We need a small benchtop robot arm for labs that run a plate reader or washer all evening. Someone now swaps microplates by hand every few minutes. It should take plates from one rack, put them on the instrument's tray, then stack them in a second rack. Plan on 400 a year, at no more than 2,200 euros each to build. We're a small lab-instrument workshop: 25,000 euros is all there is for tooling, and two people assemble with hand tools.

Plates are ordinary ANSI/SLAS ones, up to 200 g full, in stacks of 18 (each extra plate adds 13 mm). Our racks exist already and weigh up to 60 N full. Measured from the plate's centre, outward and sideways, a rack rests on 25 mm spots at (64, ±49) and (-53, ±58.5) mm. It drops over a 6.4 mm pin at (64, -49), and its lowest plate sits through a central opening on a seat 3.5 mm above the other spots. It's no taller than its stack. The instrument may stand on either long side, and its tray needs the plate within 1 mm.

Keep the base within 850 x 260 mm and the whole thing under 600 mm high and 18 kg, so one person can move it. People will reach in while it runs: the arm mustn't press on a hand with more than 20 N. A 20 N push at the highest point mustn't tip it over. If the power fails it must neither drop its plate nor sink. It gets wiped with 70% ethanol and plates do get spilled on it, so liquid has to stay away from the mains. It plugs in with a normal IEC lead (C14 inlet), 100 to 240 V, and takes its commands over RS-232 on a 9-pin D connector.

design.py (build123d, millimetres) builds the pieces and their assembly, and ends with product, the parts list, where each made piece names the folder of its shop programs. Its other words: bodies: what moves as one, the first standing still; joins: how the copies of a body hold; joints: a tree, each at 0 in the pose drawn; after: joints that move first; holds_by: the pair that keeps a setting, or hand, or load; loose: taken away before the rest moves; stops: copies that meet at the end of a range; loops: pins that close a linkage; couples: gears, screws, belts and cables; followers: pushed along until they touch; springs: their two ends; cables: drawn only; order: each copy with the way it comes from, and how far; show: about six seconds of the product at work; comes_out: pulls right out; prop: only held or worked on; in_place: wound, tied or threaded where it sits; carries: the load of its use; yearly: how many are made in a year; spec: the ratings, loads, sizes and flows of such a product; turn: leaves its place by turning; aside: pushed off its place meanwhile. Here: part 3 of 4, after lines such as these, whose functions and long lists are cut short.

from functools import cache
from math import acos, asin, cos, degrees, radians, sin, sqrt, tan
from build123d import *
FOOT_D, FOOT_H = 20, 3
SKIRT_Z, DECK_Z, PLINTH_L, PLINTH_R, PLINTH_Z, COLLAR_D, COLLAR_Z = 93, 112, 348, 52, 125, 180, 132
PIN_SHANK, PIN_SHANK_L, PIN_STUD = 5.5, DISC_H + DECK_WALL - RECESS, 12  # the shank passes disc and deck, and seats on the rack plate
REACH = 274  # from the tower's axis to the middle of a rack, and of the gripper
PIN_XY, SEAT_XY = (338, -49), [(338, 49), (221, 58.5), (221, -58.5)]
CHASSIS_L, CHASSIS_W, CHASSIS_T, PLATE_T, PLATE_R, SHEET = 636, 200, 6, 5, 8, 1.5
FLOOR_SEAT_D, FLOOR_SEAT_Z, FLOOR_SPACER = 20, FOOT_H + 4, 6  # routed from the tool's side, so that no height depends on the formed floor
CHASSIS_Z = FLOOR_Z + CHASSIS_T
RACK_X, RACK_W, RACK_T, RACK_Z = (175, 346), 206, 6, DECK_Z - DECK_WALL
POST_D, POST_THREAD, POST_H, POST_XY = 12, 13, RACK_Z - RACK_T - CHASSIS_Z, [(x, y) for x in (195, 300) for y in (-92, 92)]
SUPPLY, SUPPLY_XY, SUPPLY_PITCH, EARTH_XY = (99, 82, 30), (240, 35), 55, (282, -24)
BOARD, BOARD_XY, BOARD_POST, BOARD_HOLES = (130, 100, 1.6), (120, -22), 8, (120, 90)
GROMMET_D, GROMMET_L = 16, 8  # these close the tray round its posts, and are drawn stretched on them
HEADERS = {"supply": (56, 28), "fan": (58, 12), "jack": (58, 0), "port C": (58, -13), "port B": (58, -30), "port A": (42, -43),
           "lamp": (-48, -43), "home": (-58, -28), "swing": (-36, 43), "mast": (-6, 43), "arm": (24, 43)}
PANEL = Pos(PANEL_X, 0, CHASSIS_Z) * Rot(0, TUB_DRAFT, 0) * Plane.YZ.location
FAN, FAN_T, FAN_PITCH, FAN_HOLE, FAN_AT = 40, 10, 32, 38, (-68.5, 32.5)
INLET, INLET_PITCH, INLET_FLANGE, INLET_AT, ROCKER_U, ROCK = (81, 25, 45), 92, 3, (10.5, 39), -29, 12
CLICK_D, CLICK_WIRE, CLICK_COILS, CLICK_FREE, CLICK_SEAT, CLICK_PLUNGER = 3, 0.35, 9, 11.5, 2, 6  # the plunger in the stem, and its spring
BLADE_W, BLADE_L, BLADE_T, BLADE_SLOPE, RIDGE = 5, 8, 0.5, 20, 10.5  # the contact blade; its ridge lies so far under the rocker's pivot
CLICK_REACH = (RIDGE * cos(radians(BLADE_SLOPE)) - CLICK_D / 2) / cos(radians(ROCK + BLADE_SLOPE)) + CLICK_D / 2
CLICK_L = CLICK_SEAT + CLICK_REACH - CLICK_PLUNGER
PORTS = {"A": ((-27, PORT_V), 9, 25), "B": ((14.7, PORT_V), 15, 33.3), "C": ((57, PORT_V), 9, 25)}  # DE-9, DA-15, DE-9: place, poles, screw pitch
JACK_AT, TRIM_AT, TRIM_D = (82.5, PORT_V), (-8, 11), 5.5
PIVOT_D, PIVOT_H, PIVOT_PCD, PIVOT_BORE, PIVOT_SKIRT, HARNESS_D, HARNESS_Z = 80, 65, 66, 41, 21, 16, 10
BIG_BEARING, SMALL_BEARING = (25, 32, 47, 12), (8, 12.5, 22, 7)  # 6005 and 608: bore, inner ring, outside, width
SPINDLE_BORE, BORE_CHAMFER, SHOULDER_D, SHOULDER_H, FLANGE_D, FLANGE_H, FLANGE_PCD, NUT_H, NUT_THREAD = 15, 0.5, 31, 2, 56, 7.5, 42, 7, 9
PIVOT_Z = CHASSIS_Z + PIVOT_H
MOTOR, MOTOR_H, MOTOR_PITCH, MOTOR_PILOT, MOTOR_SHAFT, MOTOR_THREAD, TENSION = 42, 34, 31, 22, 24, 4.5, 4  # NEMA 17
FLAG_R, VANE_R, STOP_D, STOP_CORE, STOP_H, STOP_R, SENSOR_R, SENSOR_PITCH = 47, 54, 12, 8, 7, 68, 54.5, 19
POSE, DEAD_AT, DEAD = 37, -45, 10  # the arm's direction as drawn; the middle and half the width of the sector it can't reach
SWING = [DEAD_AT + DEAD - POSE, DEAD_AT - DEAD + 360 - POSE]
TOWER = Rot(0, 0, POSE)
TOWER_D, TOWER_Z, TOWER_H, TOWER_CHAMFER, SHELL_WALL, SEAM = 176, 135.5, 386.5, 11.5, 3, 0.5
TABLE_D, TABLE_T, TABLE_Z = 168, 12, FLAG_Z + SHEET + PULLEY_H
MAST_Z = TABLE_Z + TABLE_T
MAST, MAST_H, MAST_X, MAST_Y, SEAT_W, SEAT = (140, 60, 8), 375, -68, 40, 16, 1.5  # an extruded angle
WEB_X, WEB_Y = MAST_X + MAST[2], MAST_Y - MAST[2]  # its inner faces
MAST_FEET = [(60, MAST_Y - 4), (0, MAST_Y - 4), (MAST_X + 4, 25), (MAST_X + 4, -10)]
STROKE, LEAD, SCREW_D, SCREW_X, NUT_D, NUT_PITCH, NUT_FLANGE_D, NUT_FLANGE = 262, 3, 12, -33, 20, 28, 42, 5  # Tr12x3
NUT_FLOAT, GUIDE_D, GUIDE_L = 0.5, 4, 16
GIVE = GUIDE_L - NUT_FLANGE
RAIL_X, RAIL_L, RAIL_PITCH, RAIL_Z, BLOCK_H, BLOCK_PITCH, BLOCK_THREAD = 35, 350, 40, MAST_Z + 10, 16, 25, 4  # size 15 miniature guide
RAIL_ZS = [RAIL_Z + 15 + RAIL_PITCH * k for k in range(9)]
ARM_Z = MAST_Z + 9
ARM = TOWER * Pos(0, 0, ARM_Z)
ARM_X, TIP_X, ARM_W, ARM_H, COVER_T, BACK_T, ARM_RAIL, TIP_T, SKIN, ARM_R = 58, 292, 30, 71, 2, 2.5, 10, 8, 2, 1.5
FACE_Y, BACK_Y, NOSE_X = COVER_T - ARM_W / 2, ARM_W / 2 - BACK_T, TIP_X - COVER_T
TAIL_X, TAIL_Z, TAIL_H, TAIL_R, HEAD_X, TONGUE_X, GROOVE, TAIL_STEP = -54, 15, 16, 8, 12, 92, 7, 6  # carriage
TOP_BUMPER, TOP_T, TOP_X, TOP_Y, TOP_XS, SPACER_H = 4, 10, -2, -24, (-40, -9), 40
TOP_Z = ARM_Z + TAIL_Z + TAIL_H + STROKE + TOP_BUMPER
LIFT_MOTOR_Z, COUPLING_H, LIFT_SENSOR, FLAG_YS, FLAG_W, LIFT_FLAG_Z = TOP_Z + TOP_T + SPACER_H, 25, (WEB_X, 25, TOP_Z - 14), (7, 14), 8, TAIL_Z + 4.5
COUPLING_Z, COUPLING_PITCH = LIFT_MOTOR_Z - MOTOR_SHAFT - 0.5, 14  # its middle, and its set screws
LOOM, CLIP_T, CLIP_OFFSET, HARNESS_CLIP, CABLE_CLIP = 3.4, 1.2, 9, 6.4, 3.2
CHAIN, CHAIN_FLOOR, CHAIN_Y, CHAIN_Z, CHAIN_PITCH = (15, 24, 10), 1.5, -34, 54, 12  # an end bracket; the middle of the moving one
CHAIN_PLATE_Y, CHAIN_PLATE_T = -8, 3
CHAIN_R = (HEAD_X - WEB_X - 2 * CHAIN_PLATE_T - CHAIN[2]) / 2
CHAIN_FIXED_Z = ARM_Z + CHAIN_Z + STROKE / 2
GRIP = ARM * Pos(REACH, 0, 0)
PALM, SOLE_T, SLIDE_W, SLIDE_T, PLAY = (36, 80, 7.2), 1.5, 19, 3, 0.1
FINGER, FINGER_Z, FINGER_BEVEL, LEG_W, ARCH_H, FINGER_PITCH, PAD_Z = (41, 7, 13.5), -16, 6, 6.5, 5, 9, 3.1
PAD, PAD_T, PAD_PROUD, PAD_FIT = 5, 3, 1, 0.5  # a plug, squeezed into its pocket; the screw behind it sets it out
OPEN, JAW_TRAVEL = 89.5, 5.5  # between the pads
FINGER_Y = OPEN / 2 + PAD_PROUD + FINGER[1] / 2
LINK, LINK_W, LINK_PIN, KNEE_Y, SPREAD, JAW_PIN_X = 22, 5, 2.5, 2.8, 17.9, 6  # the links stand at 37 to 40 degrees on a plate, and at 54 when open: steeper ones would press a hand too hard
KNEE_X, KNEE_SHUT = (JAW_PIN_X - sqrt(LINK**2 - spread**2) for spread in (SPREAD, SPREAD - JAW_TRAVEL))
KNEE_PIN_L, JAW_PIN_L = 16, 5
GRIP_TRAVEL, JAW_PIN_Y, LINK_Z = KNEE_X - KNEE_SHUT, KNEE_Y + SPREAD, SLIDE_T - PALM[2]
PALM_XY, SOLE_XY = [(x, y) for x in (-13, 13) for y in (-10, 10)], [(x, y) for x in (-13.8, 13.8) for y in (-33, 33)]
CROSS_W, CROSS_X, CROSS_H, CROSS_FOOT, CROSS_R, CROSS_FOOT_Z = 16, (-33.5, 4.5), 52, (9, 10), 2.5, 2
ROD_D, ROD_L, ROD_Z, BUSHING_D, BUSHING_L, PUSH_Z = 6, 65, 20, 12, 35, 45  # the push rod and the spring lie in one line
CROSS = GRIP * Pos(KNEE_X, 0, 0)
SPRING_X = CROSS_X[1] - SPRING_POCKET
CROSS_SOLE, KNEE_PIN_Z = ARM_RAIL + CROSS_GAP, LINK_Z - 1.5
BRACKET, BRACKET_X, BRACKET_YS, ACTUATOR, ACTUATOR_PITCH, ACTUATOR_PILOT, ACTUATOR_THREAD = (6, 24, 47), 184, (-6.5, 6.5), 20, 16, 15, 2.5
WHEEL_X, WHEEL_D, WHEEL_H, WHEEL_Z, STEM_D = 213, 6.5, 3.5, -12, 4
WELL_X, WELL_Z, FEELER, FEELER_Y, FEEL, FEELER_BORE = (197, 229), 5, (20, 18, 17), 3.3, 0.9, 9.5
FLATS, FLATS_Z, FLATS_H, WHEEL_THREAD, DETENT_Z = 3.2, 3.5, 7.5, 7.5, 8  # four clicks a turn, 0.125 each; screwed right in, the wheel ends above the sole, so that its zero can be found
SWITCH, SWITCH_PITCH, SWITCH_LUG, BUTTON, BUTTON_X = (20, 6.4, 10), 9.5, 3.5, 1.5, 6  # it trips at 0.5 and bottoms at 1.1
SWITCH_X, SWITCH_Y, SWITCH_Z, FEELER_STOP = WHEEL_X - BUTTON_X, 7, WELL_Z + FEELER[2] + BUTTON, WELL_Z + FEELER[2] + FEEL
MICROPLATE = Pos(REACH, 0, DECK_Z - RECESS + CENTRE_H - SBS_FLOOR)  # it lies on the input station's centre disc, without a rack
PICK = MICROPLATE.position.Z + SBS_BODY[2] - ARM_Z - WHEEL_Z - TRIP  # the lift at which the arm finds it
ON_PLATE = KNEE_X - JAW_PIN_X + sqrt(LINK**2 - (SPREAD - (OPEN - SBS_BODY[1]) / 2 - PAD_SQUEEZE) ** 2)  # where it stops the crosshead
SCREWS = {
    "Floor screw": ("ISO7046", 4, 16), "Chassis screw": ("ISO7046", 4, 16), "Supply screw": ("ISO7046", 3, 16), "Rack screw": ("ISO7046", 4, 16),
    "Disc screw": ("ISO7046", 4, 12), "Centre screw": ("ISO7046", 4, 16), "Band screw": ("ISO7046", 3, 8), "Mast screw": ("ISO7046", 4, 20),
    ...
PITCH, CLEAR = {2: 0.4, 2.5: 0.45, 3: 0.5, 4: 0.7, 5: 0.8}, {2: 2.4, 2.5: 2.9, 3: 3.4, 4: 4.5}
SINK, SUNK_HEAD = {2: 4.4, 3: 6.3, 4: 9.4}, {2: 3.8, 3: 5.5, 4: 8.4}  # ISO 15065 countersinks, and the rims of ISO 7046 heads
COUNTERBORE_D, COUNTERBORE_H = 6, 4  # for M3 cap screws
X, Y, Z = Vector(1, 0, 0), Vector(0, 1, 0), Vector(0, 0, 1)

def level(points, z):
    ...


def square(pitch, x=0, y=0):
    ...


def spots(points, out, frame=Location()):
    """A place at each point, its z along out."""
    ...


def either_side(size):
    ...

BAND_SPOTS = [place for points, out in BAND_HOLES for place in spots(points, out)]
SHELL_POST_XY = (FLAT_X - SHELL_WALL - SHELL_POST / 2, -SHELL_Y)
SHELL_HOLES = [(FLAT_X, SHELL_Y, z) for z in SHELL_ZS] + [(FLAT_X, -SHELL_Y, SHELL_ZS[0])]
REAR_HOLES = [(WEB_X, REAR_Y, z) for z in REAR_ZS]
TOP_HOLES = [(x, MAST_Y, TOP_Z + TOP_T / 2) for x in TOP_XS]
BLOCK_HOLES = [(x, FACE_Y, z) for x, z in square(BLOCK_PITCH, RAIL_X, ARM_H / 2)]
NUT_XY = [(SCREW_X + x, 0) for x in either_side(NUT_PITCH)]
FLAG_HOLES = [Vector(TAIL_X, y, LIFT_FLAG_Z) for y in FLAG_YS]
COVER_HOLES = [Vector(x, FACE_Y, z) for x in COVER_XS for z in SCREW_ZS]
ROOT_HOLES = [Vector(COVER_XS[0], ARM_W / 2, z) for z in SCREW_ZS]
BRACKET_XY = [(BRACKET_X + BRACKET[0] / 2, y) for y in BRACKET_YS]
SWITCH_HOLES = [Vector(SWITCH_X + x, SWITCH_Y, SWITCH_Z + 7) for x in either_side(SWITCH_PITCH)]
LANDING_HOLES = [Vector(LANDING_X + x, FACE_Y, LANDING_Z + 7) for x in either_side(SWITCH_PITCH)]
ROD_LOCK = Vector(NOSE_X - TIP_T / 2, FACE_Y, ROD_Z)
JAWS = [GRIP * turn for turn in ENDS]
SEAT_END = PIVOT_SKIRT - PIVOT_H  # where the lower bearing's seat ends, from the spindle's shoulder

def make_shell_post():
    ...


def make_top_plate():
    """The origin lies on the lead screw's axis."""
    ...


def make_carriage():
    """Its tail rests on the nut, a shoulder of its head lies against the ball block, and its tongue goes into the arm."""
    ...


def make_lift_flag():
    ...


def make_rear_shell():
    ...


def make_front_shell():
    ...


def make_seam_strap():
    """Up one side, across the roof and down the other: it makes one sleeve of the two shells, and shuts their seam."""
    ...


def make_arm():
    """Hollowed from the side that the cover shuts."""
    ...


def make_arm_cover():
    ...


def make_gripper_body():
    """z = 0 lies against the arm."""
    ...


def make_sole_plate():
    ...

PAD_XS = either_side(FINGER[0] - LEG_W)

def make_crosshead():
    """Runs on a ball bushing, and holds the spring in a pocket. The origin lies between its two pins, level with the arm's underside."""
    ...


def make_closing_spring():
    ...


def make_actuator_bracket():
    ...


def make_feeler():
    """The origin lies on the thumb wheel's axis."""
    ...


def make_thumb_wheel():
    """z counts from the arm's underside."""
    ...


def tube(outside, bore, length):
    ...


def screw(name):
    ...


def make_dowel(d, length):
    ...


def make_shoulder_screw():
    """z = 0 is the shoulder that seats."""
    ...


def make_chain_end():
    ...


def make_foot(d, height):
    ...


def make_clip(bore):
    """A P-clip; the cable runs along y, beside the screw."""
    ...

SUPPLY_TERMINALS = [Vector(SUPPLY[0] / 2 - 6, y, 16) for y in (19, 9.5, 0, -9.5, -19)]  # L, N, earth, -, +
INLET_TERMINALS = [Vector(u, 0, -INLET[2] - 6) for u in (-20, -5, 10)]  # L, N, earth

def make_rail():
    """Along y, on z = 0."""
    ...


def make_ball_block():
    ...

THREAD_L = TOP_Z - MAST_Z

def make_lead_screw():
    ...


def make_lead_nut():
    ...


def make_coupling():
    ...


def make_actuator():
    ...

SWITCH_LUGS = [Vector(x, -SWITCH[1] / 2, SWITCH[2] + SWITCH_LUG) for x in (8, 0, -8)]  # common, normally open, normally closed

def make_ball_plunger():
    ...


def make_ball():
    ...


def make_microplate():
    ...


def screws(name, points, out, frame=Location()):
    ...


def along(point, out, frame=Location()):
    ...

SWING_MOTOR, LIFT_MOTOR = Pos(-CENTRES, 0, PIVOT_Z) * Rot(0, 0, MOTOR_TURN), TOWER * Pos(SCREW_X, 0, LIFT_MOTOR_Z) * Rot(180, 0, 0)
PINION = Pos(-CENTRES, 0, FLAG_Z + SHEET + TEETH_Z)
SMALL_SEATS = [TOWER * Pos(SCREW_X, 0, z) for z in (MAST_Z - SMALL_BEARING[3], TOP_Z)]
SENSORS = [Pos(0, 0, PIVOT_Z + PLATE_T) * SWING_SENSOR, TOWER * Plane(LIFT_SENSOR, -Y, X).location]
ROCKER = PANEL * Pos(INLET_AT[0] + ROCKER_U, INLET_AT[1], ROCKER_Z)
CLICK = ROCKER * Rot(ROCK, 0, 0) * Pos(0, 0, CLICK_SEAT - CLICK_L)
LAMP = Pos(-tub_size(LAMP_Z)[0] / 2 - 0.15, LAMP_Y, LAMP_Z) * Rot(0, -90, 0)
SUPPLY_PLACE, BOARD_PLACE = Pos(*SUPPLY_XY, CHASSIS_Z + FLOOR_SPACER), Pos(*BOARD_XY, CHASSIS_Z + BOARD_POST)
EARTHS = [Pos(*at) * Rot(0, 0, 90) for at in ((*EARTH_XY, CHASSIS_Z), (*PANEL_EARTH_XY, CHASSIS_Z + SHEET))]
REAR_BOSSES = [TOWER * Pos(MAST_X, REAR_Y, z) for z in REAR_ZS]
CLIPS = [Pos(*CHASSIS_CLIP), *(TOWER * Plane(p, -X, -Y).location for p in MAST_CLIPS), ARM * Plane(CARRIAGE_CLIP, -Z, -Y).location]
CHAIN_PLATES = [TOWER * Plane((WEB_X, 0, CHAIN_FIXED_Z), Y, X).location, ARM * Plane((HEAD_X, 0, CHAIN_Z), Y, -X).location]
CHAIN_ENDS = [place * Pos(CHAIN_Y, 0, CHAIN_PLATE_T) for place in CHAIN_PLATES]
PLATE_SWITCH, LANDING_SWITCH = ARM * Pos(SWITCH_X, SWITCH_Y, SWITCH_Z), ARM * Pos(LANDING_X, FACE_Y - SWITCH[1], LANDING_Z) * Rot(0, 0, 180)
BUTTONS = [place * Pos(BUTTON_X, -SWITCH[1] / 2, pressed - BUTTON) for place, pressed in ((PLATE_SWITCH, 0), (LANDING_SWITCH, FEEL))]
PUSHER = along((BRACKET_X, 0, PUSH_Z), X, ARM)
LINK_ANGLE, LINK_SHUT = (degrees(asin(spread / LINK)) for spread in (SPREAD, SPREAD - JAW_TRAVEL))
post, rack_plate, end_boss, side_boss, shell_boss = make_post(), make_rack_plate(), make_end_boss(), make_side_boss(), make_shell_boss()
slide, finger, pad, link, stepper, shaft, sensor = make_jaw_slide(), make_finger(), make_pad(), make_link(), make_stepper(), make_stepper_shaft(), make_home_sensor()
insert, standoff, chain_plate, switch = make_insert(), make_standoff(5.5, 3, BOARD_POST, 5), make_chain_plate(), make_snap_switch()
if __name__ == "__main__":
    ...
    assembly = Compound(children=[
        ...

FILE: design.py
        TOWER * Pos(*SHELL_POST_XY, MAST_Z) * make_shell_post(),  # Shell post-1
        *screws("Mast screw", level([*MAST_FEET, SHELL_POST_XY], TABLE_Z), -Z, TOWER),  # Mast screw
        TOWER * Plane((RAIL_X, WEB_Y + SEAT, RAIL_Z), X, -Y).location * make_rail(),  # Rail-1

        *screws("Rail screw", [(RAIL_X, WEB_Y + SEAT - 5.5, z) for z in RAIL_ZS], -Y, TOWER),  # Rail screw
        ARM * Plane((RAIL_X, WEB_Y + SEAT, ARM_H / 2), X, -Y).location * make_ball_block(),  # Ball block-1
        *[seat * tube(SMALL_BEARING[2], SMALL_BEARING[1] + 0.1, SMALL_BEARING[3]) for seat in SMALL_SEATS],  # Screw outer ring
        *[seat * tube(SMALL_BEARING[1], SMALL_BEARING[0], SMALL_BEARING[3]) for seat in SMALL_SEATS],  # Screw inner ring
        TOWER * Pos(SCREW_X, 0, MAST_Z) * make_lead_screw(),  # Lead screw-1
        TOWER * Pos(SCREW_X, 0, TOP_Z) * make_top_plate(),  # Top plate-1
        *screws("Top screw", TOP_HOLES, Y, TOWER),  # Top screw
        TOWER * Pos(SCREW_X, 0, COUPLING_Z) * make_coupling(),  # Coupling-1
        *screws("Coupling screw", [(SCREW_X + flat + 6, 0, COUPLING_Z + z) for flat, z in zip((3.5, 2), either_side(COUPLING_PITCH))], X, TOWER),  # Coupling screw
        *[LIFT_MOTOR * Pos(x, y) * tube(6, 3.2, SPACER_H) for x, y in square(MOTOR_PITCH)],  # Spacer
        *screws("Spacer screw", level(square(MOTOR_PITCH), SPACER_H + TOP_T - COUNTERBORE_H), Z, LIFT_MOTOR),  # Spacer screw
        TOWER * Pos(TOP_X - 7, 0, TOP_Z) * make_foot(10, TOP_BUMPER),  # Top bumper-1
        TOWER * Pos(RAIL_X, 0, MAST_Z) * Rot(180, 0, 0) * make_foot(20, ARM_Z + SKIN - MAST_Z),  # Bottom bumper-1
        ARM * make_carriage(),  # Carriage-1
        *[place * make_clip(HARNESS_CLIP) for place in CLIPS[:3]],  # Harness clip
        *[place * make_clip(CABLE_CLIP) for place in CLIPS[3:]],  # Cable clip
        *[place * Pos(0, 0, CLIP_T) * screw("Clip screw") for place in CLIPS],  # Clip screw
        *screws("Block screw", BLOCK_HOLES, -Y, ARM * Pos(0, COUNTERBORE_H, 0)),  # Block screw
        ARM * Pos(SCREW_X, 0, TAIL_Z) * make_lead_nut(),  # Lead nut-1
        *[place * make_shoulder_screw() for place in spots(level(NUT_XY, TAIL_Z), -Z, ARM)],  # Nut screw
        *[place * chain_plate for place in CHAIN_PLATES],  # Chain plate
        *[place * Pos(CHAIN_PLATE_Y, y, CHAIN_PLATE_T) * screw("Plate screw") for place in CHAIN_PLATES for y in either_side(CHAIN_PITCH)],  # Plate screw
        *[place * make_chain_end() for place in CHAIN_ENDS],  # Chain end
        *[place * Pos(0, y, CHAIN_FLOOR) * screw("Chain screw") for place in CHAIN_ENDS for y in either_side(CHAIN_PITCH)],  # Chain screw
        ARM * Plane.YZ.location * Pos(0, LIFT_FLAG_Z, TAIL_X - SHEET) * make_lift_flag(),  # Lift flag-1
        *screws("Flag screw", [p - X * SHEET for p in FLAG_HOLES], -X, ARM),  # Flag screw
        TOWER * Pos(0, 0, TOWER_Z) * make_rear_shell(),  # Rear shell-1
        *[place * shell_boss for place in REAR_BOSSES],  # Shell boss
        *[place * Rot(0, 90, 0) * insert for place in REAR_BOSSES],  # Shell insert
        *screws("Boss screw", REAR_HOLES, X, TOWER),  # Boss screw
        TOWER * Pos(0, 0, TOWER_Z) * make_front_shell(),  # Front shell-1
        TOWER * Pos(0, 0, TOWER_Z) * make_seam_strap(),  # Seam strap-1
        *screws("Shell screw", SHELL_HOLES, X, TOWER),  # Shell screw
        ARM * make_arm(),  # Arm-1
        *screws("Root screw", ROOT_HOLES, Y, ARM),  # Root screw
        ARM * make_arm_cover(),  # Arm cover-1
        *screws("Cover screw", [p - Y * COVER_T for p in COVER_HOLES], -Y, ARM),  # Cover screw
        ARM * Pos(BRACKET_X, 0, ARM_RAIL) * make_actuator_bracket(),  # Actuator bracket-1
        *screws("Bracket screw", level(BRACKET_XY, 0), -Z, ARM),  # Bracket screw
        PUSHER * make_actuator(),  # Grip actuator-1
        PUSHER * tube(4, 0, REACH + KNEE_X + CROSS_X[0] - BRACKET_X),  # Push rod-1
        *screws("Actuator screw", level(square(ACTUATOR_PITCH), BRACKET[0]), Z, PUSHER),  # Actuator screw
        CROSS * make_crosshead(),  # Crosshead-1
        along((NOSE_X, 0, ROD_Z), -X, ARM) * make_dowel(ROD_D, ROD_L),  # Guide rod-1
        along((ROD_LOCK.X, -ROD_D / 2 - 8, ROD_Z), -Y, ARM) * screw("Rod screw"),  # Rod screw-1
        along(((sum(CROSS_X) - BUSHING_L) / 2, 0, ROD_Z), X, CROSS) * tube(BUSHING_D, ROD_D + 0.03, BUSHING_L),  # Ball bushing-1
        along((SPRING_X, 0, PUSH_Z), X, CROSS) * make_closing_spring(),  # Closing spring-1
        *[CROSS * Pos(0, y, KNEE_PIN_Z) * make_dowel(LINK_PIN, KNEE_PIN_L) for y in (KNEE_Y, -KNEE_Y)],  # Knee pin
        *[CROSS * Pos(0, side * KNEE_Y, LINK_Z) * Rot(0, 0, side * LINK_ANGLE) * link for side in (1, -1)],  # Link
        GRIP * make_gripper_body(),  # Gripper body-1
        GRIP * Pos(0, 0, -PALM[2] - SOLE_T) * make_sole_plate(),  # Sole plate-1
        *screws("Palm screw", level(PALM_XY, -PALM[2] - SOLE_T), -Z, GRIP),  # Palm screw
        *screws("Sole screw", level(SOLE_XY, -PALM[2] - SOLE_T), -Z, GRIP),  # Sole screw
        *[jaw * Pos(0, JAW_PIN_Y, -PALM[2]) * slide for jaw in JAWS],  # Jaw slide
        *[GRIP * Pos(JAW_PIN_X, y, -PALM[2]) * make_dowel(LINK_PIN, JAW_PIN_L) for y in (JAW_PIN_Y, -JAW_PIN_Y)],  # Jaw pin
        *[jaw * Pos(0, FINGER_Y, FINGER_Z) * finger for jaw in JAWS],  # Finger
        *[jaw * Pos(x, FINGER_Y, LINK_Z) * screw("Finger screw") for jaw in JAWS for x in either_side(FINGER_PITCH)],  # Finger screw
        *[jaw * Pos(x, OPEN / 2, FINGER_Z + PAD_Z) * Rot(-90, 0, 0) * pad for jaw in JAWS for x in PAD_XS],  # Pad
        *[along((x, OPEN / 2 + PAD_T + 6, FINGER_Z + PAD_Z), Y, jaw) * screw("Pad screw") for jaw in JAWS for x in PAD_XS],  # Pad screw
        ARM * Pos(WHEEL_X, 0, WELL_Z) * make_feeler(),  # Feeler-1
        ARM * Pos(WHEEL_X, 0, 0) * make_thumb_wheel(),  # Thumb wheel-1
        along((WHEEL_X - STEM_D / 2 - 0.1, 0, DETENT_Z), X, ARM) * make_ball_plunger(),  # Ball plunger-1
        ARM * Pos(WHEEL_X - FLATS / 2 - 0.75, 0, DETENT_Z) * make_ball(),  # Plunger ball-1
        PLATE_SWITCH * switch,  # Plate switch-1
        LANDING_SWITCH * switch,  # Landing switch-1
        *[place * tube(2.4, 0, 4) for place in BUTTONS],  # Switch button
        *screws("Switch screw", [p - Y * SWITCH[1] for p in SWITCH_HOLES + LANDING_HOLES], -Y, ARM),  # Switch screw
        MICROPLATE * make_microplate(),  # Microplate-1
    ])


# ======== The product
def copies(name, last, first=1):
    return [f"{name}-{k}" for k in range(first, last + 1)]


def point(frame, *at):
    return [round(v, 3) for v in (frame * Pos(*at)).position]


def way(frame, *to):
    return [round(v, 6) for v in (frame * Pos(*to)).position - frame.position]


def put(names, out=None, travel=60):
    return {"put": [names] if isinstance(names, str) else names} | ({"from": out, "travel": travel} if out else {})


def group(name, out, travel, *steps):
    """Built aside, then put in as one."""
    return [{"group": name, "steps": list(steps)}, put("@" + name, out, travel)]


def made(name, material, finish, *threads):
    return {name: {"folder": name.lower().replace(" ", "_"), "material": material, "finish": finish} | ({"threads": list(threads)} if threads else {})}


def bought(name, what, finish, material, grams, *threads):
    return {name: {"bought": what, "finish": finish, "material": material, "grams": grams} | ({"threads": list(threads)} if threads else {})}


def thread(d, pitch, start, end, male=False):
    return {"male": male, "d": d, "pitch": pitch, "from": list(start), "to": list(end)}


def screw_piece(name, standard, d, length):
    if standard == "ISO7046":
        return bought(name, f"cross-recess countersunk screw ISO 7046 M{d}x{length}", "stainless steel", "stainless steel 304", round(d * d * length / 150, 1),
                      thread(d, PITCH[d], (0, 0, (d - SINK[d]) / 2), (0, 0, -length), True))
    if standard == "DIN7971":
        return bought(name, f"slotted pan tapping screw DIN 7971 ST{d}x{length}", "zinc steel", "steel", 1.2, thread(d, -1.3, (0, 0, 0), (0, 0, -length), True))
    return {name: {"bought": f"{standard} M{d}x{length}"} | ({"finish": "blackened steel"} if name in ("Cover screw", "Root screw", "Pad screw") else {})}


def wire(d, finish, *through):
    """Each point: body, frame, place, heading."""
    return {"d": d, "finish": f"{finish} rubber", "through": [[body, point(frame, *at), way(frame, *to)] for body, frame, at, to in through]}


def header(name):
    return "base", BOARD_PLACE, (*HEADERS[name], BOARD[2]), (0, 0, 1)


def base(at, to):
    return "base", Location(), at, to


def to_panel(name, at, depth, via):
    return header(name), base(via, X), ("base", PANEL, (*at, -depth), Z)


def pair(*through):
    """A red and a black lead, side by side."""
    return [wire(1.3, colour, *((body, Pos(0, side, 0) * frame, at, to) for body, frame, at, to in through)) for colour, side in (("red", 1.2), ("black", -1.2))]


def clipped(body, k, to, bore=HARNESS_CLIP, side=0):
    return body, CLIPS[k], (CLIP_OFFSET + side, 0, bore / 2 + CLIP_T), to


def up_the_spindle(name, side):
    z = CHASSIS_Z + HARNESS_Z
    return [header(name), base((45, 74 - side, 43), (-1, 0, -0.3)), clipped("base", 0, -Y, side=side), base((side, PIVOT_D / 2, z), -Y), base((side, 14, z - 4), -Y), base((side, 0, z + 8), Z),
            ("tower", TOWER, (side, 0, MAST_Z - 3), Z), ("tower", TOWER, (side - 4, -18, MAST_Z + 6), (-0.5, -1, 0)), ("tower", TOWER, (-50, -32 - side, MAST_Z + 4), -X),
            clipped("tower", 1, -Y, side=side), clipped("tower", 2, -Y, side=side)]


def chain(body, k, y):
    """A point in the energy chain's fixed or moving end; +y is up in the first, and down in the second."""
    return body, CHAIN_ENDS[k], (0, y, CHAIN[2] / 2), -Y


UP, DOWN, FORE, AFT, LEFT, RIGHT = [0, 0, 1], [0, 0, -1], *(way(TOWER, *v) for v in (X, -X, Y, -Y))
OUT, IN = way(PANEL, 0, 0, 1), way(PANEL, 0, 0, -1)
AL, AL_SHEET, STAINLESS, ACETAL = "aluminium 6061-T6", "aluminium 5052-H32", "stainless steel 303", "acetal (POM)"
IVORY, SLATE, GREY, WHITE = "#d6d3cc paint", "#44474e paint", "#808184 paint", "#eef0f4 plastic"
ENTRY = f"power entry module 250 V: IEC C14 inlet, two-pole rocker switch 4 N (compression spring {CLICK_WIRE}x{CLICK_D}x{CLICK_FREE}, {CLICK_COILS} coils), filter, fuses T1.5 A / T0.8 A"
STEPPER, LINEAR_STEPPER = "stepper motor NEMA 17, 1.8 degrees, 0.28 Nm, 24 V drive 5 W", "captive linear stepper actuator NEMA 8, stroke 19, 45 N, 24 V drive 2.5 W"
GUIDE, SNAP_SWITCH, PLUNGER = f"miniature linear guide size 15, rail {RAIL_L}, long block", "subminiature snap switch 5 V 0.1 A, plunger 0.25 N", "spring ball plunger M3x7 with locking patch, 3 N"
DECK_BOSSES = copies("End boss", 4) + copies("Side boss", 2)
RATIO, TURNS, WHEEL_IN = 120 / 18, STROKE / LEAD * 360, (WELL_Z + FEELER_BORE - FLATS_Z - FLATS_H) / PITCH[3] * 360
PICK_TURNS, CARRY = PICK / LEAD * 360, STROKE - PICK
MOTOR_TORQUE, LIFT_TORQUE = 220, 120  # N mm; both drivers are trimmed down: the arm presses sideways with less than 20 N, and a rising arm that snags stalls at about 80 N
CHAIN_LOOP = [("arm", ARM, ((WEB_X + HEAD_X) / 2, CHAIN_Y, CHAIN_Z - CHAIN[1] / 2 - CHAIN_R - 5), X), chain("arm", 1, CHAIN[1] / 2)]
JAW_PARTS = [[f"Jaw slide-{k}", f"Jaw pin-{k}", f"Finger-{k}", *(c for name in ("Finger screw", "Pad", "Pad screw") for c in copies(name, 2 * k, 2 * k - 1))] for k in (1, 2)]

product = {
    "name": "Benchtop microplate handler",
    "yearly": 400,
    "pieces": {
        **made("Lower housing", "ABS V0", SLATE), **made("Deck", "ABS V0", IVORY), **made("Front shell", "ABS", IVORY), **made("Rear shell", "ABS", IVORY),
        **made("End boss", "ABS", "ivory plastic"), **made("Side boss", "ABS", "ivory plastic"), **made("Shell boss", "ABS", "ivory plastic"), **made("Seam strap", "ABS", "ivory plastic"),
        **made("Seat disc", ACETAL, WHITE), **made("Centre disc", ACETAL, WHITE), **made("Pin disc", ACETAL, WHITE),
        **made("Locating pin", STAINLESS, "stainless steel", thread(4, PITCH[4], (0, 0, -PIN_SHANK_L - 1.5), (0, 0, -PIN_STUD), True)),
        **made("Chassis", AL, "aluminium"), **made("Post", AL, "aluminium"), **made("Drip tray", AL_SHEET, "aluminium"),
        **made("Rack plate", AL, "aluminium", thread(4, PITCH[4], *((PIN_XY[0] - REACH, PIN_XY[1], z) for z in (0, RACK_T)))),
        **made("Connector panel", "steel DC01", "black paint"), **made("Vent plate", "steel DC01", "black paint"), **made("Controller", "FR4", "green plastic"),
        **made("Bearing housing", AL, "aluminium"), **made("Spindle", "steel C45", "blackened steel", thread(BIG_BEARING[0], 1.5, (0, 0, SEAT_END - NUT_THREAD), (0, 0, SEAT_END - 1), True)),
        **made("Bearing spacer", "steel C45", "blackened steel"), **made("Motor plate", AL, "aluminium"), **made("Chain plate", AL, "aluminium"),
        **made("Swing flag", "stainless steel 304", "stainless steel"), **made("Lift flag", "stainless steel 304", "stainless steel"),
        **made("Turntable", AL, "black anodised aluminium"), **made("Mast", AL, "black anodised aluminium"), **made("Shell post", AL, "aluminium"),
        **made("Top plate", AL, "aluminium"), **made("Carriage", AL, "black anodised aluminium"), **made("Arm", AL, GREY), **made("Arm cover", AL_SHEET, GREY),
        **made("Gripper body", ACETAL, WHITE), **made("Sole plate", "stainless steel 304", "stainless steel"), **made("Jaw slide", STAINLESS, "stainless steel"),
        **made("Finger", AL, "aluminium"), **made("Pad", "rubber CR", "black rubber"), **made("Link", "stainless steel 304", "stainless steel"),
        **made("Crosshead", AL, "black anodised aluminium"), **made("Closing spring", "spring steel", "steel"), **made("Actuator bracket", AL, "aluminium"),
        **made("Feeler", ACETAL, WHITE, thread(3, PITCH[3], (0, 0, FEELER_BORE), (0, 0, FEELER[2]))),
        **made("Thumb wheel", AL, "#5a1f1c anodised aluminium", thread(3, PITCH[3], (0, 0, FLATS_Z + FLATS_H), (0, 0, FLATS_Z + FLATS_H + WHEEL_THREAD), True)),
        **{key: entry for name, size in SCREWS.items() for key, entry in screw_piece(name, *size).items()},
        **{name: {"bought": what} for name, what in {
            "Foot": f"FOOT {FOOT_D}x{FOOT_H}", "Top bumper": f"FOOT 10x{TOP_BUMPER}", "Bottom bumper": "FOOT 20x11", "Deck insert": "INSERT M3x6", "Shell insert": "INSERT M3x6",
            "Inlet nut": "ISO10511 M3", "Earth nut": "ISO4032 M4", "Jack": "JACK 5.5x2.1", "Pivot outer ring": "BEARING 6005", "Pivot inner ring": "BEARING 6005", "Screw outer ring": "BEARING 608",
            "Screw inner ring": "BEARING 608", "Jaw pin": f"ISO2338 {LINK_PIN}x{JAW_PIN_L}"}.items()},
        **bought("Mains inlet", ENTRY, "black plastic", "PA6-GF30 V0", 90), **bought("Rocker", ENTRY, "black plastic", "PA6-GF30 V0", 1),
        **bought("Rocker plunger", ENTRY, WHITE, "PA6 V0", 0.04), **bought("Rocker spring", ENTRY, "steel", "spring steel", 0.07), **bought("Contact blade", ENTRY, "brass", "brass C260", 0.17),
        **bought("Power supply", "enclosed power supply 100-240 V to 24 V 50 W", "zinc steel", "steel", 230, *(thread(3, 0.5, (x, 0, 0), (x, 0, 5)) for x in either_side(SUPPLY_PITCH))),
        **bought("Fan", "fan 40x40x10 24 V 1 W", "black plastic", "PBT-GF30", 14), **bought("Fan guard", "wire finger guard 40 mm", "chrome", "steel", 5),
        **{key: entry for name, what, port in (("Serial plug", "DE-9 male", "A"), ("Auxiliary socket", "DA-15 female", "B"), ("Serial socket", "DE-9 female", "C"))
           for key, entry in bought(name, f"D-sub connector {what}, solder cups", "zinc steel", "steel", 8, *(thread(2.85, 0.635, (u, 0, 0), (u, 0, -3)) for u in either_side(PORTS[port][2]))).items()},
        **bought("Jack post", "D-sub jack screw 4-40", "zinc steel", "steel", 1, thread(2.85, 0.635, (0, 0, 0), (0, 0, -5), True)),
        **bought("Jack nut", "panel nut M8x1", "zinc steel", "steel", 0.5, thread(8, 1, (0, 0, 0), (0, 0, 2))),
        **bought("Lamp", "barbed push-in panel LED with resistor, green, 24 V 10 mA", "#14532d plastic", "PA6", 1), **bought("Earth terminal", "crimp ring terminal M4", "tinned copper", "copper", 1),
        **bought("Toothed washer", "toothed lock washer DIN 6798 M4", "zinc steel", "spring steel", 0.1),
        **bought("Standoff", "hexagon standoff M3x8, male-female", "brass", "brass", 2, thread(3, 0.5, (0, 0, 0), (0, 0, -5), True), thread(3, 0.5, (0, 0, 1), (0, 0, BOARD_POST))),
        **bought("Spacer", f"round spacer 6x3.2x{SPACER_H}", "aluminium", "aluminium", 2), **bought("Floor spacer", f"round spacer 12x4.3x{FLOOR_SPACER}", "aluminium", "aluminium", 1.6),
        **bought("Tab washer", "bearing lock washer MB5", "steel", "steel", 2.5), **bought("Spindle bush", "flanged plastic bush 13x15x9", WHITE, ACETAL, 0.8),
        **bought("Lock nut", "bearing lock nut KM5 M25x1.5", "steel", "steel", 25, thread(25, 1.5, (0, 0, 0), (0, 0, NUT_H))),
        **bought("Stepper", STEPPER, "black paint", "steel", 220, *(thread(3, 0.5, (x, y, 0), (x, y, -MOTOR_THREAD)) for x, y in square(MOTOR_PITCH))),
        **bought("Stepper shaft", STEPPER, "steel", "steel", 7),
        **bought("Small pulley", "timing pulley 3M, 18 teeth, bore 5", "aluminium", "aluminium", 10, thread(3, 0.5, (8.5, 0, -3.5), (2.5, 0, -3.5))),
        **bought("Large pulley", "timing pulley 3M, 120 teeth, ordered with bore 25 and 4 holes 4.5 on PCD 42", "aluminium", "aluminium", 350), **bought("Belt", "timing belt 450-3M-9", "black rubber", "rubber CR", 10),
        **bought("Swing stop", f"round spacer {STOP_CORE}x4.2x{STOP_H}", "zinc steel", "steel", 2), **bought("Stop sleeve", f"rubber buffer sleeve {STOP_D}x{STOP_CORE}x{STOP_H}", "black rubber", "rubber NBR", 0.6),
        **bought("Grommet", f"ribbed rubber cable sleeve {HARNESS_D}x{HARNESS_D - 3}x18", "black rubber", "rubber CR", 2),
        **bought("Post grommet", f"ribbed rubber cable sleeve {GROMMET_D}x{POST_D - 0.5:g}x{GROMMET_L}", "black rubber", "rubber CR", 1),
        **bought("Chain end", f"energy chain 7x10 inside, bend radius {CHAIN_R:g}, 240 long, with its end brackets", "black plastic", "PA6-GF30", 10),
        **bought("Harness clip", f"nylon P-clip {HARNESS_CLIP}, for M3", WHITE, "PA6", 0.6), **bought("Cable clip", f"nylon P-clip {CABLE_CLIP}, for M3", WHITE, "PA6", 0.4),
        **bought("Home sensor", "slotted optical sensor 5 V, three leads", "black plastic", "PBT-GF30", 2),
        **bought("Rail", GUIDE, "steel", "bearing steel 100Cr6", 370),
        **bought("Ball block", GUIDE, "steel", "bearing steel 100Cr6", 92, *(thread(3, 0.5, (x, y, BLOCK_H), (x, y, BLOCK_H - BLOCK_THREAD)) for x, y in square(BLOCK_PITCH))),
        **bought("Lead screw", "rolled lead screw Tr12x3, ordered with 8 k6 journals and a flat", "stainless steel", STAINLESS, 230, thread(SCREW_D, LEAD, (0, 0, 0), (0, 0, THREAD_L), True)),
        **bought("Lead nut", "flanged lead screw nut Tr12x3", "black plastic", ACETAL, 13, thread(SCREW_D, LEAD, (0, 0, -NUT_FLANGE), (0, 0, TAIL_H))),
        **bought("Coupling", "flexible shaft coupling 5 to 8, 20x25", "aluminium", "aluminium", 18, *(thread(3, 0.5, (10, 0, z), (4, 0, z)) for z in either_side(COUPLING_PITCH))),
        **bought("Nut screw", f"shoulder screw ISO 7379 {GUIDE_D}x{GUIDE_L}, M3", "stainless steel", STAINLESS, 2.7, thread(3, 0.5, (0, 0, 0), (0, 0, -7), True)),
        **bought("Knee pin", f"hardened dowel pin ISO 8734 {LINK_PIN}x{KNEE_PIN_L}", "steel", "bearing steel 100Cr6", 0.6),
        **bought("Guide rod", f"hardened and ground shaft {ROD_D} g6 x {ROD_L}", "steel", "bearing steel 100Cr6", 14),
        **bought("Ball bushing", f"linear ball bearing LM6LUU {ROD_D}x{BUSHING_D}x{BUSHING_L}", "steel", "bearing steel 100Cr6", 16),
        **bought("Push rod", LINEAR_STEPPER, "steel", "steel", 5),
        **bought("Grip actuator", LINEAR_STEPPER, "black paint", "steel", 60, *(thread(2, 0.4, (x, y, 0), (x, y, -ACTUATOR_THREAD)) for x, y in square(ACTUATOR_PITCH))),
        **bought("Plate switch", SNAP_SWITCH, "black plastic", "PBT-GF30", 2), **bought("Landing switch", SNAP_SWITCH, "black plastic", "PBT-GF30", 2),
        **bought("Switch button", SNAP_SWITCH, "red plastic", "PBT-GF30", 0.03),
        **bought("Ball plunger", PLUNGER, "stainless steel", STAINLESS, 0.3, thread(3, 0.5, (0, 0, 0), (0, 0, -7), True)),
        **bought("Plunger ball", PLUNGER, "steel", "steel", 0.02),
        "Microplate": {"bought": "SBS plate, 96 flat wells", "finish": "clear", "material": "PS medical", "grams": 50, "prop": True}},
    "bodies": {
        "base": ["Lower housing-1"],
        "rocker": ["Rocker-1", "Rocker spring-1"], "rocker plunger": ["Rocker plunger-1"],
        "pinion": ["Stepper shaft-1", "Small pulley-1", "Pulley screw-1"],
        "tower": ["Spindle-1", "Lock nut-1", "Tab washer-1", "Bearing spacer-1", "Seam strap-1", "Chain plate-1", "Chain end-1",
                  "Swing flag-1", "Large pulley-1", "Turntable-1", "Mast-1", "Shell post-1", "Rail-1", "Top plate-1", "Stepper-2", "Home sensor-2",
                  "Top bumper-1", "Bottom bumper-1", "Rear shell-1", "Front shell-1", *copies("Sensor screw", 4, 3), *copies("Mast screw", 5), *copies("Rail screw", len(RAIL_ZS)),
                  *copies("Harness clip", 3, 2), "Cable clip-1", *copies("Clip screw", 4, 2),
                  *(c for name in ("Pivot inner ring", "Screw outer ring", "Top screw", "Shell boss", "Shell insert", "Boss screw", "Spindle bush", "Plate screw", "Chain screw") for c in copies(name, 2)),
                  *(c for name in ("Table screw", "Spacer", "Spacer screw", "Shell screw") for c in copies(name, 4))],
        "lead screw": ["Stepper shaft-2", "Coupling-1", "Lead screw-1", *copies("Screw inner ring", 2), *copies("Coupling screw", 2)],
        "lead nut": ["Lead nut-1"],
        "arm": ["Arm-1", "Arm cover-1", "Carriage-1", "Ball block-1", "Lift flag-1", "Actuator bracket-1", "Grip actuator-1", "Guide rod-1", "Closing spring-1",
                "Gripper body-1", "Sole plate-1", "Plate switch-1", "Cable clip-2", "Clip screw-5", *copies("Cover screw", 6),
                "Landing switch-1", "Rod screw-1", "Chain plate-2", "Chain end-2", *copies("Plate screw", 4, 3), *copies("Chain screw", 4, 3),
                *(c for name in ("Nut screw", "Flag screw", "Bracket screw", "Root screw") for c in copies(name, 2)),
                *(c for name in ("Block screw", "Actuator screw", "Palm screw", "Sole screw", "Switch screw") for c in copies(name, 4))],
        "push rod": ["Push rod-1"], "crosshead": ["Crosshead-1", "Ball bushing-1", *copies("Knee pin", 2)],
        "left link": ["Link-1"], "right link": ["Link-2"], "left jaw": JAW_PARTS[0], "right jaw": JAW_PARTS[1],
        "feeler": ["Feeler-1", "Ball plunger-1"], "thumb wheel": ["Thumb wheel-1"], "detent ball": ["Plunger ball-1"], "switch button": ["Switch button-1"], "landing button": ["Switch button-2"],
        "plate": ["Microplate-1"]},
    "joins": [
        *([c, "Lower housing-1", "glue"] for c in copies("Foot", 4)), ["Lamp-1", "Lower housing-1", "press"], ["Grommet-1", "Bearing housing-1", "press"],
        *([c, "Drip tray-1", "press"] for c in copies("Post grommet", 4)),
        *([boss, other, how] for boss, insert in zip(DECK_BOSSES, copies("Deck insert", 6)) for other, how in (("Deck-1", "glue"), (insert, "press"))),  # all inserts are knurled and pressed in hot
        *([f"Shell boss-{k}", other, how] for k in (1, 2) for other, how in (("Rear shell-1", "glue"), (f"Shell insert-{k}", "press"))),
        *([f"Pivot outer ring-{k}", "Bearing housing-1", "press"] for k in (1, 2)),
        *([f"{ring}-{k}", shaft, "press"] for k in (1, 2) for ring, shaft in (("Pivot inner ring", "Spindle-1"), ("Screw inner ring", "Lead screw-1"))),
        ["Screw outer ring-1", "Turntable-1", "glue"], ["Screw outer ring-2", "Top plate-1", "glue"],  # with retaining compound
        ["Top bumper-1", "Top plate-1", "glue"], ["Bottom bumper-1", "Turntable-1", "glue"],  # feet and bumpers are self-adhesive
        ["Stop sleeve-1", "Swing stop-1", "press"], *([c, "Spindle-1", "press"] for c in copies("Spindle bush", 2)), *(["Seam strap-1", c, "glue"] for c in ("Rear shell-1", "Front shell-1")),
        *([c, "Crosshead-1", "glue"] for c in ("Ball bushing-1", *copies("Knee pin", 2))),  # with retaining compound
        *([f"Jaw pin-{k}", f"Jaw slide-{k}", "press"] for k in (1, 2)),
        *([f"Pad-{k}", f"Finger-{(k + 1) // 2}", "press"] for k in range(1, 5))],

    "joints": [
        {"name": "power", "type": "hinge", "on": "base", "moves": "rocker", "at": point(ROCKER, 0, 0, 0), "axis": [0, 1, 0], "range": [-2 * ROCK, 0], "holds_by": ["Rocker plunger-1", "Contact blade-1"]},
        {"name": "click", "type": "slide", "on": "rocker", "moves": "rocker plunger", "at": point(CLICK, 0, 0, 0), "axis": way(CLICK, *Z), "range": [0, CLICK_REACH - RIDGE + PLAY]},
        {"name": "swing motor", "type": "hinge", "on": "base", "moves": "pinion", "at": point(PINION, 0, 0, 0), "axis": UP, "range": [a * RATIO for a in SWING]},
        {"name": "swing", "type": "hinge", "on": "base", "moves": "tower", "at": [0, 0, PIVOT_Z], "axis": UP, "range": SWING},
        {"name": "lift motor", "type": "hinge", "on": "tower", "moves": "lead screw", "at": point(TOWER, SCREW_X, 0, MAST_Z), "axis": DOWN, "range": [0, TURNS]},
        {"name": "lift", "type": "slide", "on": "tower", "moves": "lead nut", "at": point(ARM, RAIL_X, WEB_Y, ARM_H / 2), "axis": UP, "range": [0, STROKE], "holds_by": ["Lead nut-1", "Lead screw-1"]},
        {"name": "give", "type": "slide", "on": "lead nut", "moves": "arm", "at": point(ARM, RAIL_X, WEB_Y, ARM_H / 2), "axis": UP, "range": [0, GIVE], "holds_by": "load"},
        {"name": "landing switch", "type": "slide", "on": "arm", "moves": "landing button", "at": point(BUTTONS[1], 0, 0, 0), "axis": UP, "range": [-FEEL, 0]},
        {"name": "grip motor", "type": "slide", "on": "arm", "moves": "push rod", "at": point(PUSHER, 0, 0, 0), "axis": AFT, "range": [0, GRIP_TRAVEL]},
        {"name": "grip", "type": "slide", "on": "arm", "moves": "crosshead", "at": point(CROSS, CROSS_X[1], 0, ROD_Z), "axis": AFT, "range": [0, GRIP_TRAVEL],
         "holds_by": ["Crosshead-1", "Push rod-1"]},
        *(joint for name, side in (("left", 1), ("right", -1)) for joint in (
            {"name": f"{name} link", "type": "hinge", "on": "crosshead", "moves": f"{name} link", "at": point(CROSS, 0, side * KNEE_Y, LINK_Z), "axis": UP,
             "range": sorted((0, side * (LINK_SHUT - LINK_ANGLE)))},
            {"name": f"{name} jaw", "type": "slide", "on": "arm", "moves": f"{name} jaw", "at": point(GRIP, JAW_PIN_X, side * JAW_PIN_Y, LINK_Z), "axis": way(TOWER, 0, -side, 0), "range": [0, JAW_TRAVEL]})),
        {"name": "feel", "type": "slide", "on": "arm", "moves": "feeler", "at": point(ARM, WHEEL_X, 0, WELL_Z), "axis": UP, "range": [0, FEEL], "holds_by": "load"},
        {"name": "switch", "type": "slide", "on": "arm", "moves": "switch button", "at": point(ARM, WHEEL_X, SWITCH_Y - SWITCH[1] / 2, SWITCH_Z), "axis": UP, "range": [0, FEEL]},
        {"name": "thumb wheel", "type": "screw", "on": "feeler", "moves": "thumb wheel", "at": point(ARM, WHEEL_X, 0, 0), "axis": UP, "pitch": PITCH[3], "range": [-10 * 360, WHEEL_IN], "comes_out": True,
         "holds_by": ["Plunger ball-1", "Thumb wheel-1"]},
        {"name": "detent", "type": "slide", "on": "feeler", "moves": "detent ball", "at": point(ARM, WHEEL_X, 0, DETENT_Z), "axis": AFT, "range": [0, 0.5]},
        {"name": "plate", "type": "turn-slide", "on": "base", "moves": "plate", "at": [0, 0, DECK_Z], "axis": UP, "range": {"slide": [0, CARRY], "turn": [0, 180]}, "loose": True,
         "after": {"lift motor": TURNS, "swing motor": -POSE * RATIO, "grip": ON_PLATE, "plate.slide": CARRY / 2}}],  # up into the jaws of the raised arm, and round the tower to the other station
    "stops": [
        *({"joint": "power", "at": a, "between": ["Rocker-1", "Mains inlet-1"]} for a in (-2 * ROCK, 0)),
        *({"joint": "swing", "at": a, "between": ["Swing flag-1", "Stop sleeve-1"]} for a in SWING),
        {"joint": "lift", "at": 0, "between": ["Carriage-1", "Bottom bumper-1"]}, {"joint": "lift", "at": STROKE, "between": ["Carriage-1", "Top bumper-1"]},
        {"joint": "give", "at": 0, "between": ["Carriage-1", "Lead nut-1"]}, {"joint": "give", "at": GIVE, "between": ["Nut screw-1", "Lead nut-1"]},
        *({"joint": "grip", "at": a, "between": ["Crosshead-1", "Arm-1"]} for a in (0, GRIP_TRAVEL)), *({"joint": "feel", "at": a, "between": ["Feeler-1", "Arm-1"]} for a in (0, FEEL)),
        {"joint": "thumb wheel", "at": WHEEL_IN, "between": ["Thumb wheel-1", "Feeler-1"]}],
    "loops": [{"between": [f"{name} link", f"{name} jaw"], "at": point(GRIP, JAW_PIN_X, side * JAW_PIN_Y, LINK_Z), "axis": UP} for name, side in (("left", 1), ("right", -1))],
    "couples": [{"follows": "swing", "drive": "swing motor", "ratio": 1 / RATIO, "between": ["Large pulley-1", "Small pulley-1"], "belt": "Belt-1"},
                {"follows": "lift", "drive": "lift motor", "ratio": LEAD / 360, "between": ["Lead nut-1", "Lead screw-1"]}],
    "followers": [{"joint": "grip motor", "between": ["Push rod-1", "Crosshead-1"], "toward": -1},
                  {"joint": "click", "between": ["Rocker plunger-1", "Contact blade-1"], "toward": -1},
                  {"joint": "landing switch", "between": ["Switch button-2", "Lead nut-1"], "toward": -1},
                  {"joint": "feel", "between": ["Thumb wheel-1", "Microplate-1"], "toward": -1},
                  {"joint": "switch", "between": ["Switch button-1", "Feeler-1"], "toward": -1},
                  {"joint": "detent", "between": ["Plunger ball-1", "Thumb wheel-1"], "toward": -1}],
    "springs": [{"copy": "Closing spring-1", "from": ["crosshead", point(CROSS, SPRING_X, 0, PUSH_Z)], "to": ["arm", point(ARM, NOSE_X - TIP_T, 0, PUSH_Z)]},
                {"copy": "Rocker spring-1", "from": ["rocker plunger", point(CLICK, 0, 0, 0)], "to": ["rocker", point(CLICK, 0, 0, CLICK_L)]}],
    "cables": [
        *(wire(2, colour, ("base", PANEL * Pos(*INLET_AT), start, -Z), ("base", SUPPLY_PLACE, end, -Z)) for colour, start, end in zip(("brown", "blue"), INLET_TERMINALS, SUPPLY_TERMINALS)),
        *(wire(2, "green-yellow", ("base", PANEL * Pos(*INLET_AT), INLET_TERMINALS[2], -Z), ("base", stud, (15, 0, 2.5), -X)) for stud in EARTHS),
        wire(2, "green-yellow", ("base", SUPPLY_PLACE, SUPPLY_TERMINALS[2], (1, 0, 1)), ("base", EARTHS[0], (15, 0, 2.5), -X)),
        *(wire(2, colour, ("base", SUPPLY_PLACE, start, Z), base((240, 15 + side, 65), -X), base((184, 9 + side, 58), (-1, 0, -1)), ("base", BOARD_PLACE, (HEADERS["supply"][0], HEADERS["supply"][1] + side, BOARD[2]), -Z))
          for colour, start, side in (("black", SUPPLY_TERMINALS[3], 2.5), ("red", SUPPLY_TERMINALS[4], -2.5))),
        *pair(*to_panel("fan", FAN_AT, SHEET + FAN_T, (250, -50, 62))), *pair(*to_panel("jack", JACK_AT, 13, (296, -14, 33))),
        *(wire(4, "grey", *to_panel(f"port {name}", at, SHEET + 8, (280, y, 31))) for (name, (at, _, _)), y in zip(PORTS.items(), (-55, -38, -22))),
        *pair(header("lamp"), base((0, -75, 45), -X), ("base", LAMP, (0, 0, -12), Z)),
        wire(2.5, "grey", header("home"), base((0, -55, 60), -X), base((-66, 0, 60), Y), base((-64, 66, 80), Z), ("base", SENSORS[0], (-3, 3.25, 8), -Y)),
        wire(4, "grey", header("swing"), base((0, 72, 50), -X), ("base", SWING_MOTOR, (0, MOTOR / 2, 5 - MOTOR_H), -Y)),
        wire(LOOM, "grey", *up_the_spindle("mast", -LOOM / 2), clipped("tower", 3, -Y, CABLE_CLIP), ("tower", TOWER, (-58, -32, TOP_Z + 12), Z), ("tower", LIFT_MOTOR, (0, MOTOR / 2, 5 - MOTOR_H), -Y)),
        wire(2.5, "grey", ("tower", LIFT_MOTOR, (-4, MOTOR / 2, 5 - MOTOR_H), Y), ("tower", TOWER, (-12, -23, 470), (1, 1, -1)), ("tower", TOWER, (2, 25, TOP_Z + 4), -Z),
             ("tower", SENSORS[1], (-3, 0, 10.5), -Z)),
        wire(LOOM, "grey", *up_the_spindle("arm", LOOM / 2), ("tower", TOWER, (-62, -31, CHAIN_FIXED_Z + 38), X), chain("tower", 0, CHAIN[1] / 2), chain("tower", 0, -CHAIN[1] / 2), *CHAIN_LOOP,
             chain("arm", 1, -CHAIN[1] / 2), ("arm", ARM, (16, -28, ARM_H + 6), (1, 0.4, 0)), clipped("arm", 4, Y, CABLE_CLIP),
             ("arm", ARM, (RAIL_X + 10, FACE_Y - 3, ARM_H / 2 + 4), (0.5, 0.1, -1)), ("arm", ARM, (ARM_X - 5, FACE_Y + 3, ARM_H / 2), X), ("arm", ARM, (TONGUE_X + 8, FACE_Y + 3, ARM_H / 2), X), ("arm", PUSHER, (0, 0, -30), Z)),
        wire(CHAIN[2], "black", chain("tower", 0, -CHAIN[1] / 2), *CHAIN_LOOP),
        # Both switches are shut while the arm may sink, so a broken core stops it
        *(wire(1.1, colour, ("arm", PUSHER, (0, 0, -30), -Z), ("arm", ARM, (BRACKET_X, 0, 59), X), ("arm", ARM, (SWITCH_X + lug.X, 9, 44), -Z), ("arm", PLATE_SWITCH, lug, -Z))
          for colour, lug in (("black", SWITCH_LUGS[0]), ("red", SWITCH_LUGS[2]))),
        *(wire(1.1, colour, clipped("arm", 4, -Y, CABLE_CLIP), ("arm", ARM, (4, -17, 36), -X), ("arm", LANDING_SWITCH, lug, (1, 0, -0.3))) for colour, lug in zip(("black", "red"), SWITCH_LUGS))],
    "order": [
        put("Lower housing-1"), put(copies("Foot", 4), DOWN), put(copies("Floor spacer", 6), UP, 110),
        *group("chassis", UP, 150, put("Chassis-1"), put(copies("Post", 8), UP),
               *group("pivot", UP, 60, put("Bearing housing-1"), put("Grommet-1", [0, 1, 0]), put(["Pivot outer ring-1", "Pivot inner ring-1"], DOWN), put("Bearing spacer-1", UP),
                      put(["Pivot outer ring-2", "Pivot inner ring-2"], UP), put("Spindle-1", UP, 90), put("Tab washer-1", DOWN), put("Lock nut-1", DOWN),  # tightened with an axial KM socket
                      put("Spindle bush-1", DOWN), put("Spindle bush-2", UP)),
               put(copies("Chassis screw", 12), DOWN), put(copies("Floor spacer", 8, 7), UP), put("Power supply-1", UP, 100), put(copies("Supply screw", 2), DOWN), put(copies("Standoff", 4), UP),
               put("Controller-1", UP, 100), put(copies("Board screw", 4), UP), put("Toothed washer-1", UP), put("Earth terminal-1", UP), put("Earth screw-1", UP),
               put("Harness clip-1", UP), put("Clip screw-1", UP)),
        put(copies("Floor screw", 6), DOWN),
        {"group": "panel", "steps": [
            put("Connector panel-1"), put("Toothed washer-2", UP), put("Earth terminal-2", UP), put("Panel earth screw-1", UP), put("Earth nut-1", DOWN),
            put(["Mains inlet-1", "Rocker-1", "Rocker plunger-1", "Rocker spring-1", "Contact blade-1"], OUT, 70), put(copies("Inlet screw", 2), OUT), put(copies("Inlet nut", 2), IN),
            put("Fan-1", IN), put("Fan guard-1", OUT), put(copies("Fan screw", 4), OUT), put(["Serial plug-1", "Auxiliary socket-1", "Serial socket-1"], IN),
            put(copies("Jack post", 6), OUT), put("Jack-1", OUT), put("Jack nut-1", IN)]},
        {"put": ["@panel"], "path": [[-10, 0, 0], [0, 0, 110]]}, put("Vent plate-1", UP, 110), put(copies("Tab screw", 8), UP, 100), put("Lamp-1", [-1, 0, 0]),
        *group("wet station", UP, 60, put("Rack plate-1"), put(copies("Standoff", 8, 5), DOWN), put("Drip tray-1", DOWN), put(copies("Tray screw", 4), DOWN), put(copies("Post grommet", 4), DOWN)),
        put("Rack plate-2", UP), put(copies("Rack screw", 8), UP),
        *group("swing drive", UP, 100, put("Motor plate-1"), put(["Stepper-1", "Stepper shaft-1"], DOWN), put(copies("Motor screw", 4), UP), put("Small pulley-1", UP),
               put("Pulley screw-1", [1, 0, 0], 20), put("Swing stop-1", UP), put("Stop sleeve-1", UP), put("Stop screw-1", UP), put("Home sensor-1", UP), put(copies("Sensor screw", 2), UP)),
        put(copies("Pivot screw", 4), UP), put("Swing flag-1", UP), put("Large pulley-1", UP), {"put": ["Belt-1"], "in_place": "wound"},  # endless: slipped on with the motor slid inward, whose screws are then tightened
        *group("deck", UP, 80, put("Deck-1"), *(step for k, (boss, place) in enumerate(zip(DECK_BOSSES, BAND_SPOTS), 1)
                                                for step in group(f"boss {k}", DOWN, 60, put(boss), put(f"Deck insert-{k}", way(place, 0, 0, 1))))),
        *(put(f"Band screw-{k}", way(place, 0, 0, 1)) for k, place in enumerate(BAND_SPOTS, 1)),
        put(copies("Seat disc", 6) + copies("Centre disc", 2) + copies("Pin disc", 2), UP), put(copies("Disc screw", 6) + copies("Centre screw", 2) + copies("Locating pin", 2), UP),
        *group("tower frame", UP, 60, put("Turntable-1"), put(["Mast-1", "Shell post-1", "Bottom bumper-1"], UP),
               put(copies("Mast screw", 5), DOWN), put("Home sensor-2", FORE), put(copies("Sensor screw", 4, 3), FORE),
               put([*copies("Harness clip", 3, 2), "Cable clip-1"], RIGHT), put(copies("Clip screw", 4, 2), RIGHT)),
        put(copies("Table screw", 4), UP), put(["Rail-1", "Ball block-1"], RIGHT, 100), put(copies("Rail screw", len(RAIL_ZS), 3), RIGHT),
        put(copies("Rail screw", 2), RIGHT) | {"aside": {"Ball block-1": [0, 0, 100]}},
        *group("carriage", UP, 400, put("Carriage-1"), put("Lead nut-1", DOWN), put(copies("Nut screw", 2), DOWN), put("Lift flag-1", AFT), put(copies("Flag screw", 2), AFT),
               put(["Landing switch-1", "Switch button-2"], RIGHT), put(copies("Switch screw", 4, 3), RIGHT),
               put("Chain plate-2", AFT), put(copies("Plate screw", 4, 3), AFT), put("Chain end-2", AFT), put(copies("Chain screw", 4, 3), AFT), put("Lead screw-1", UP, 60),
               put(["Screw outer ring-1", "Screw inner ring-1"], DOWN), put(["Screw outer ring-2", "Screw inner ring-2"], UP)),  # pressed by their inner rings, with the screw's other end on the anvil
        put("Chain plate-1", RIGHT), put(copies("Plate screw", 2), FORE, 12), put("Chain end-1", FORE, 20), put(copies("Chain screw", 2), FORE, 20),
        put(copies("Block screw", 4), RIGHT), put("Cable clip-2", RIGHT), put("Clip screw-5", RIGHT),
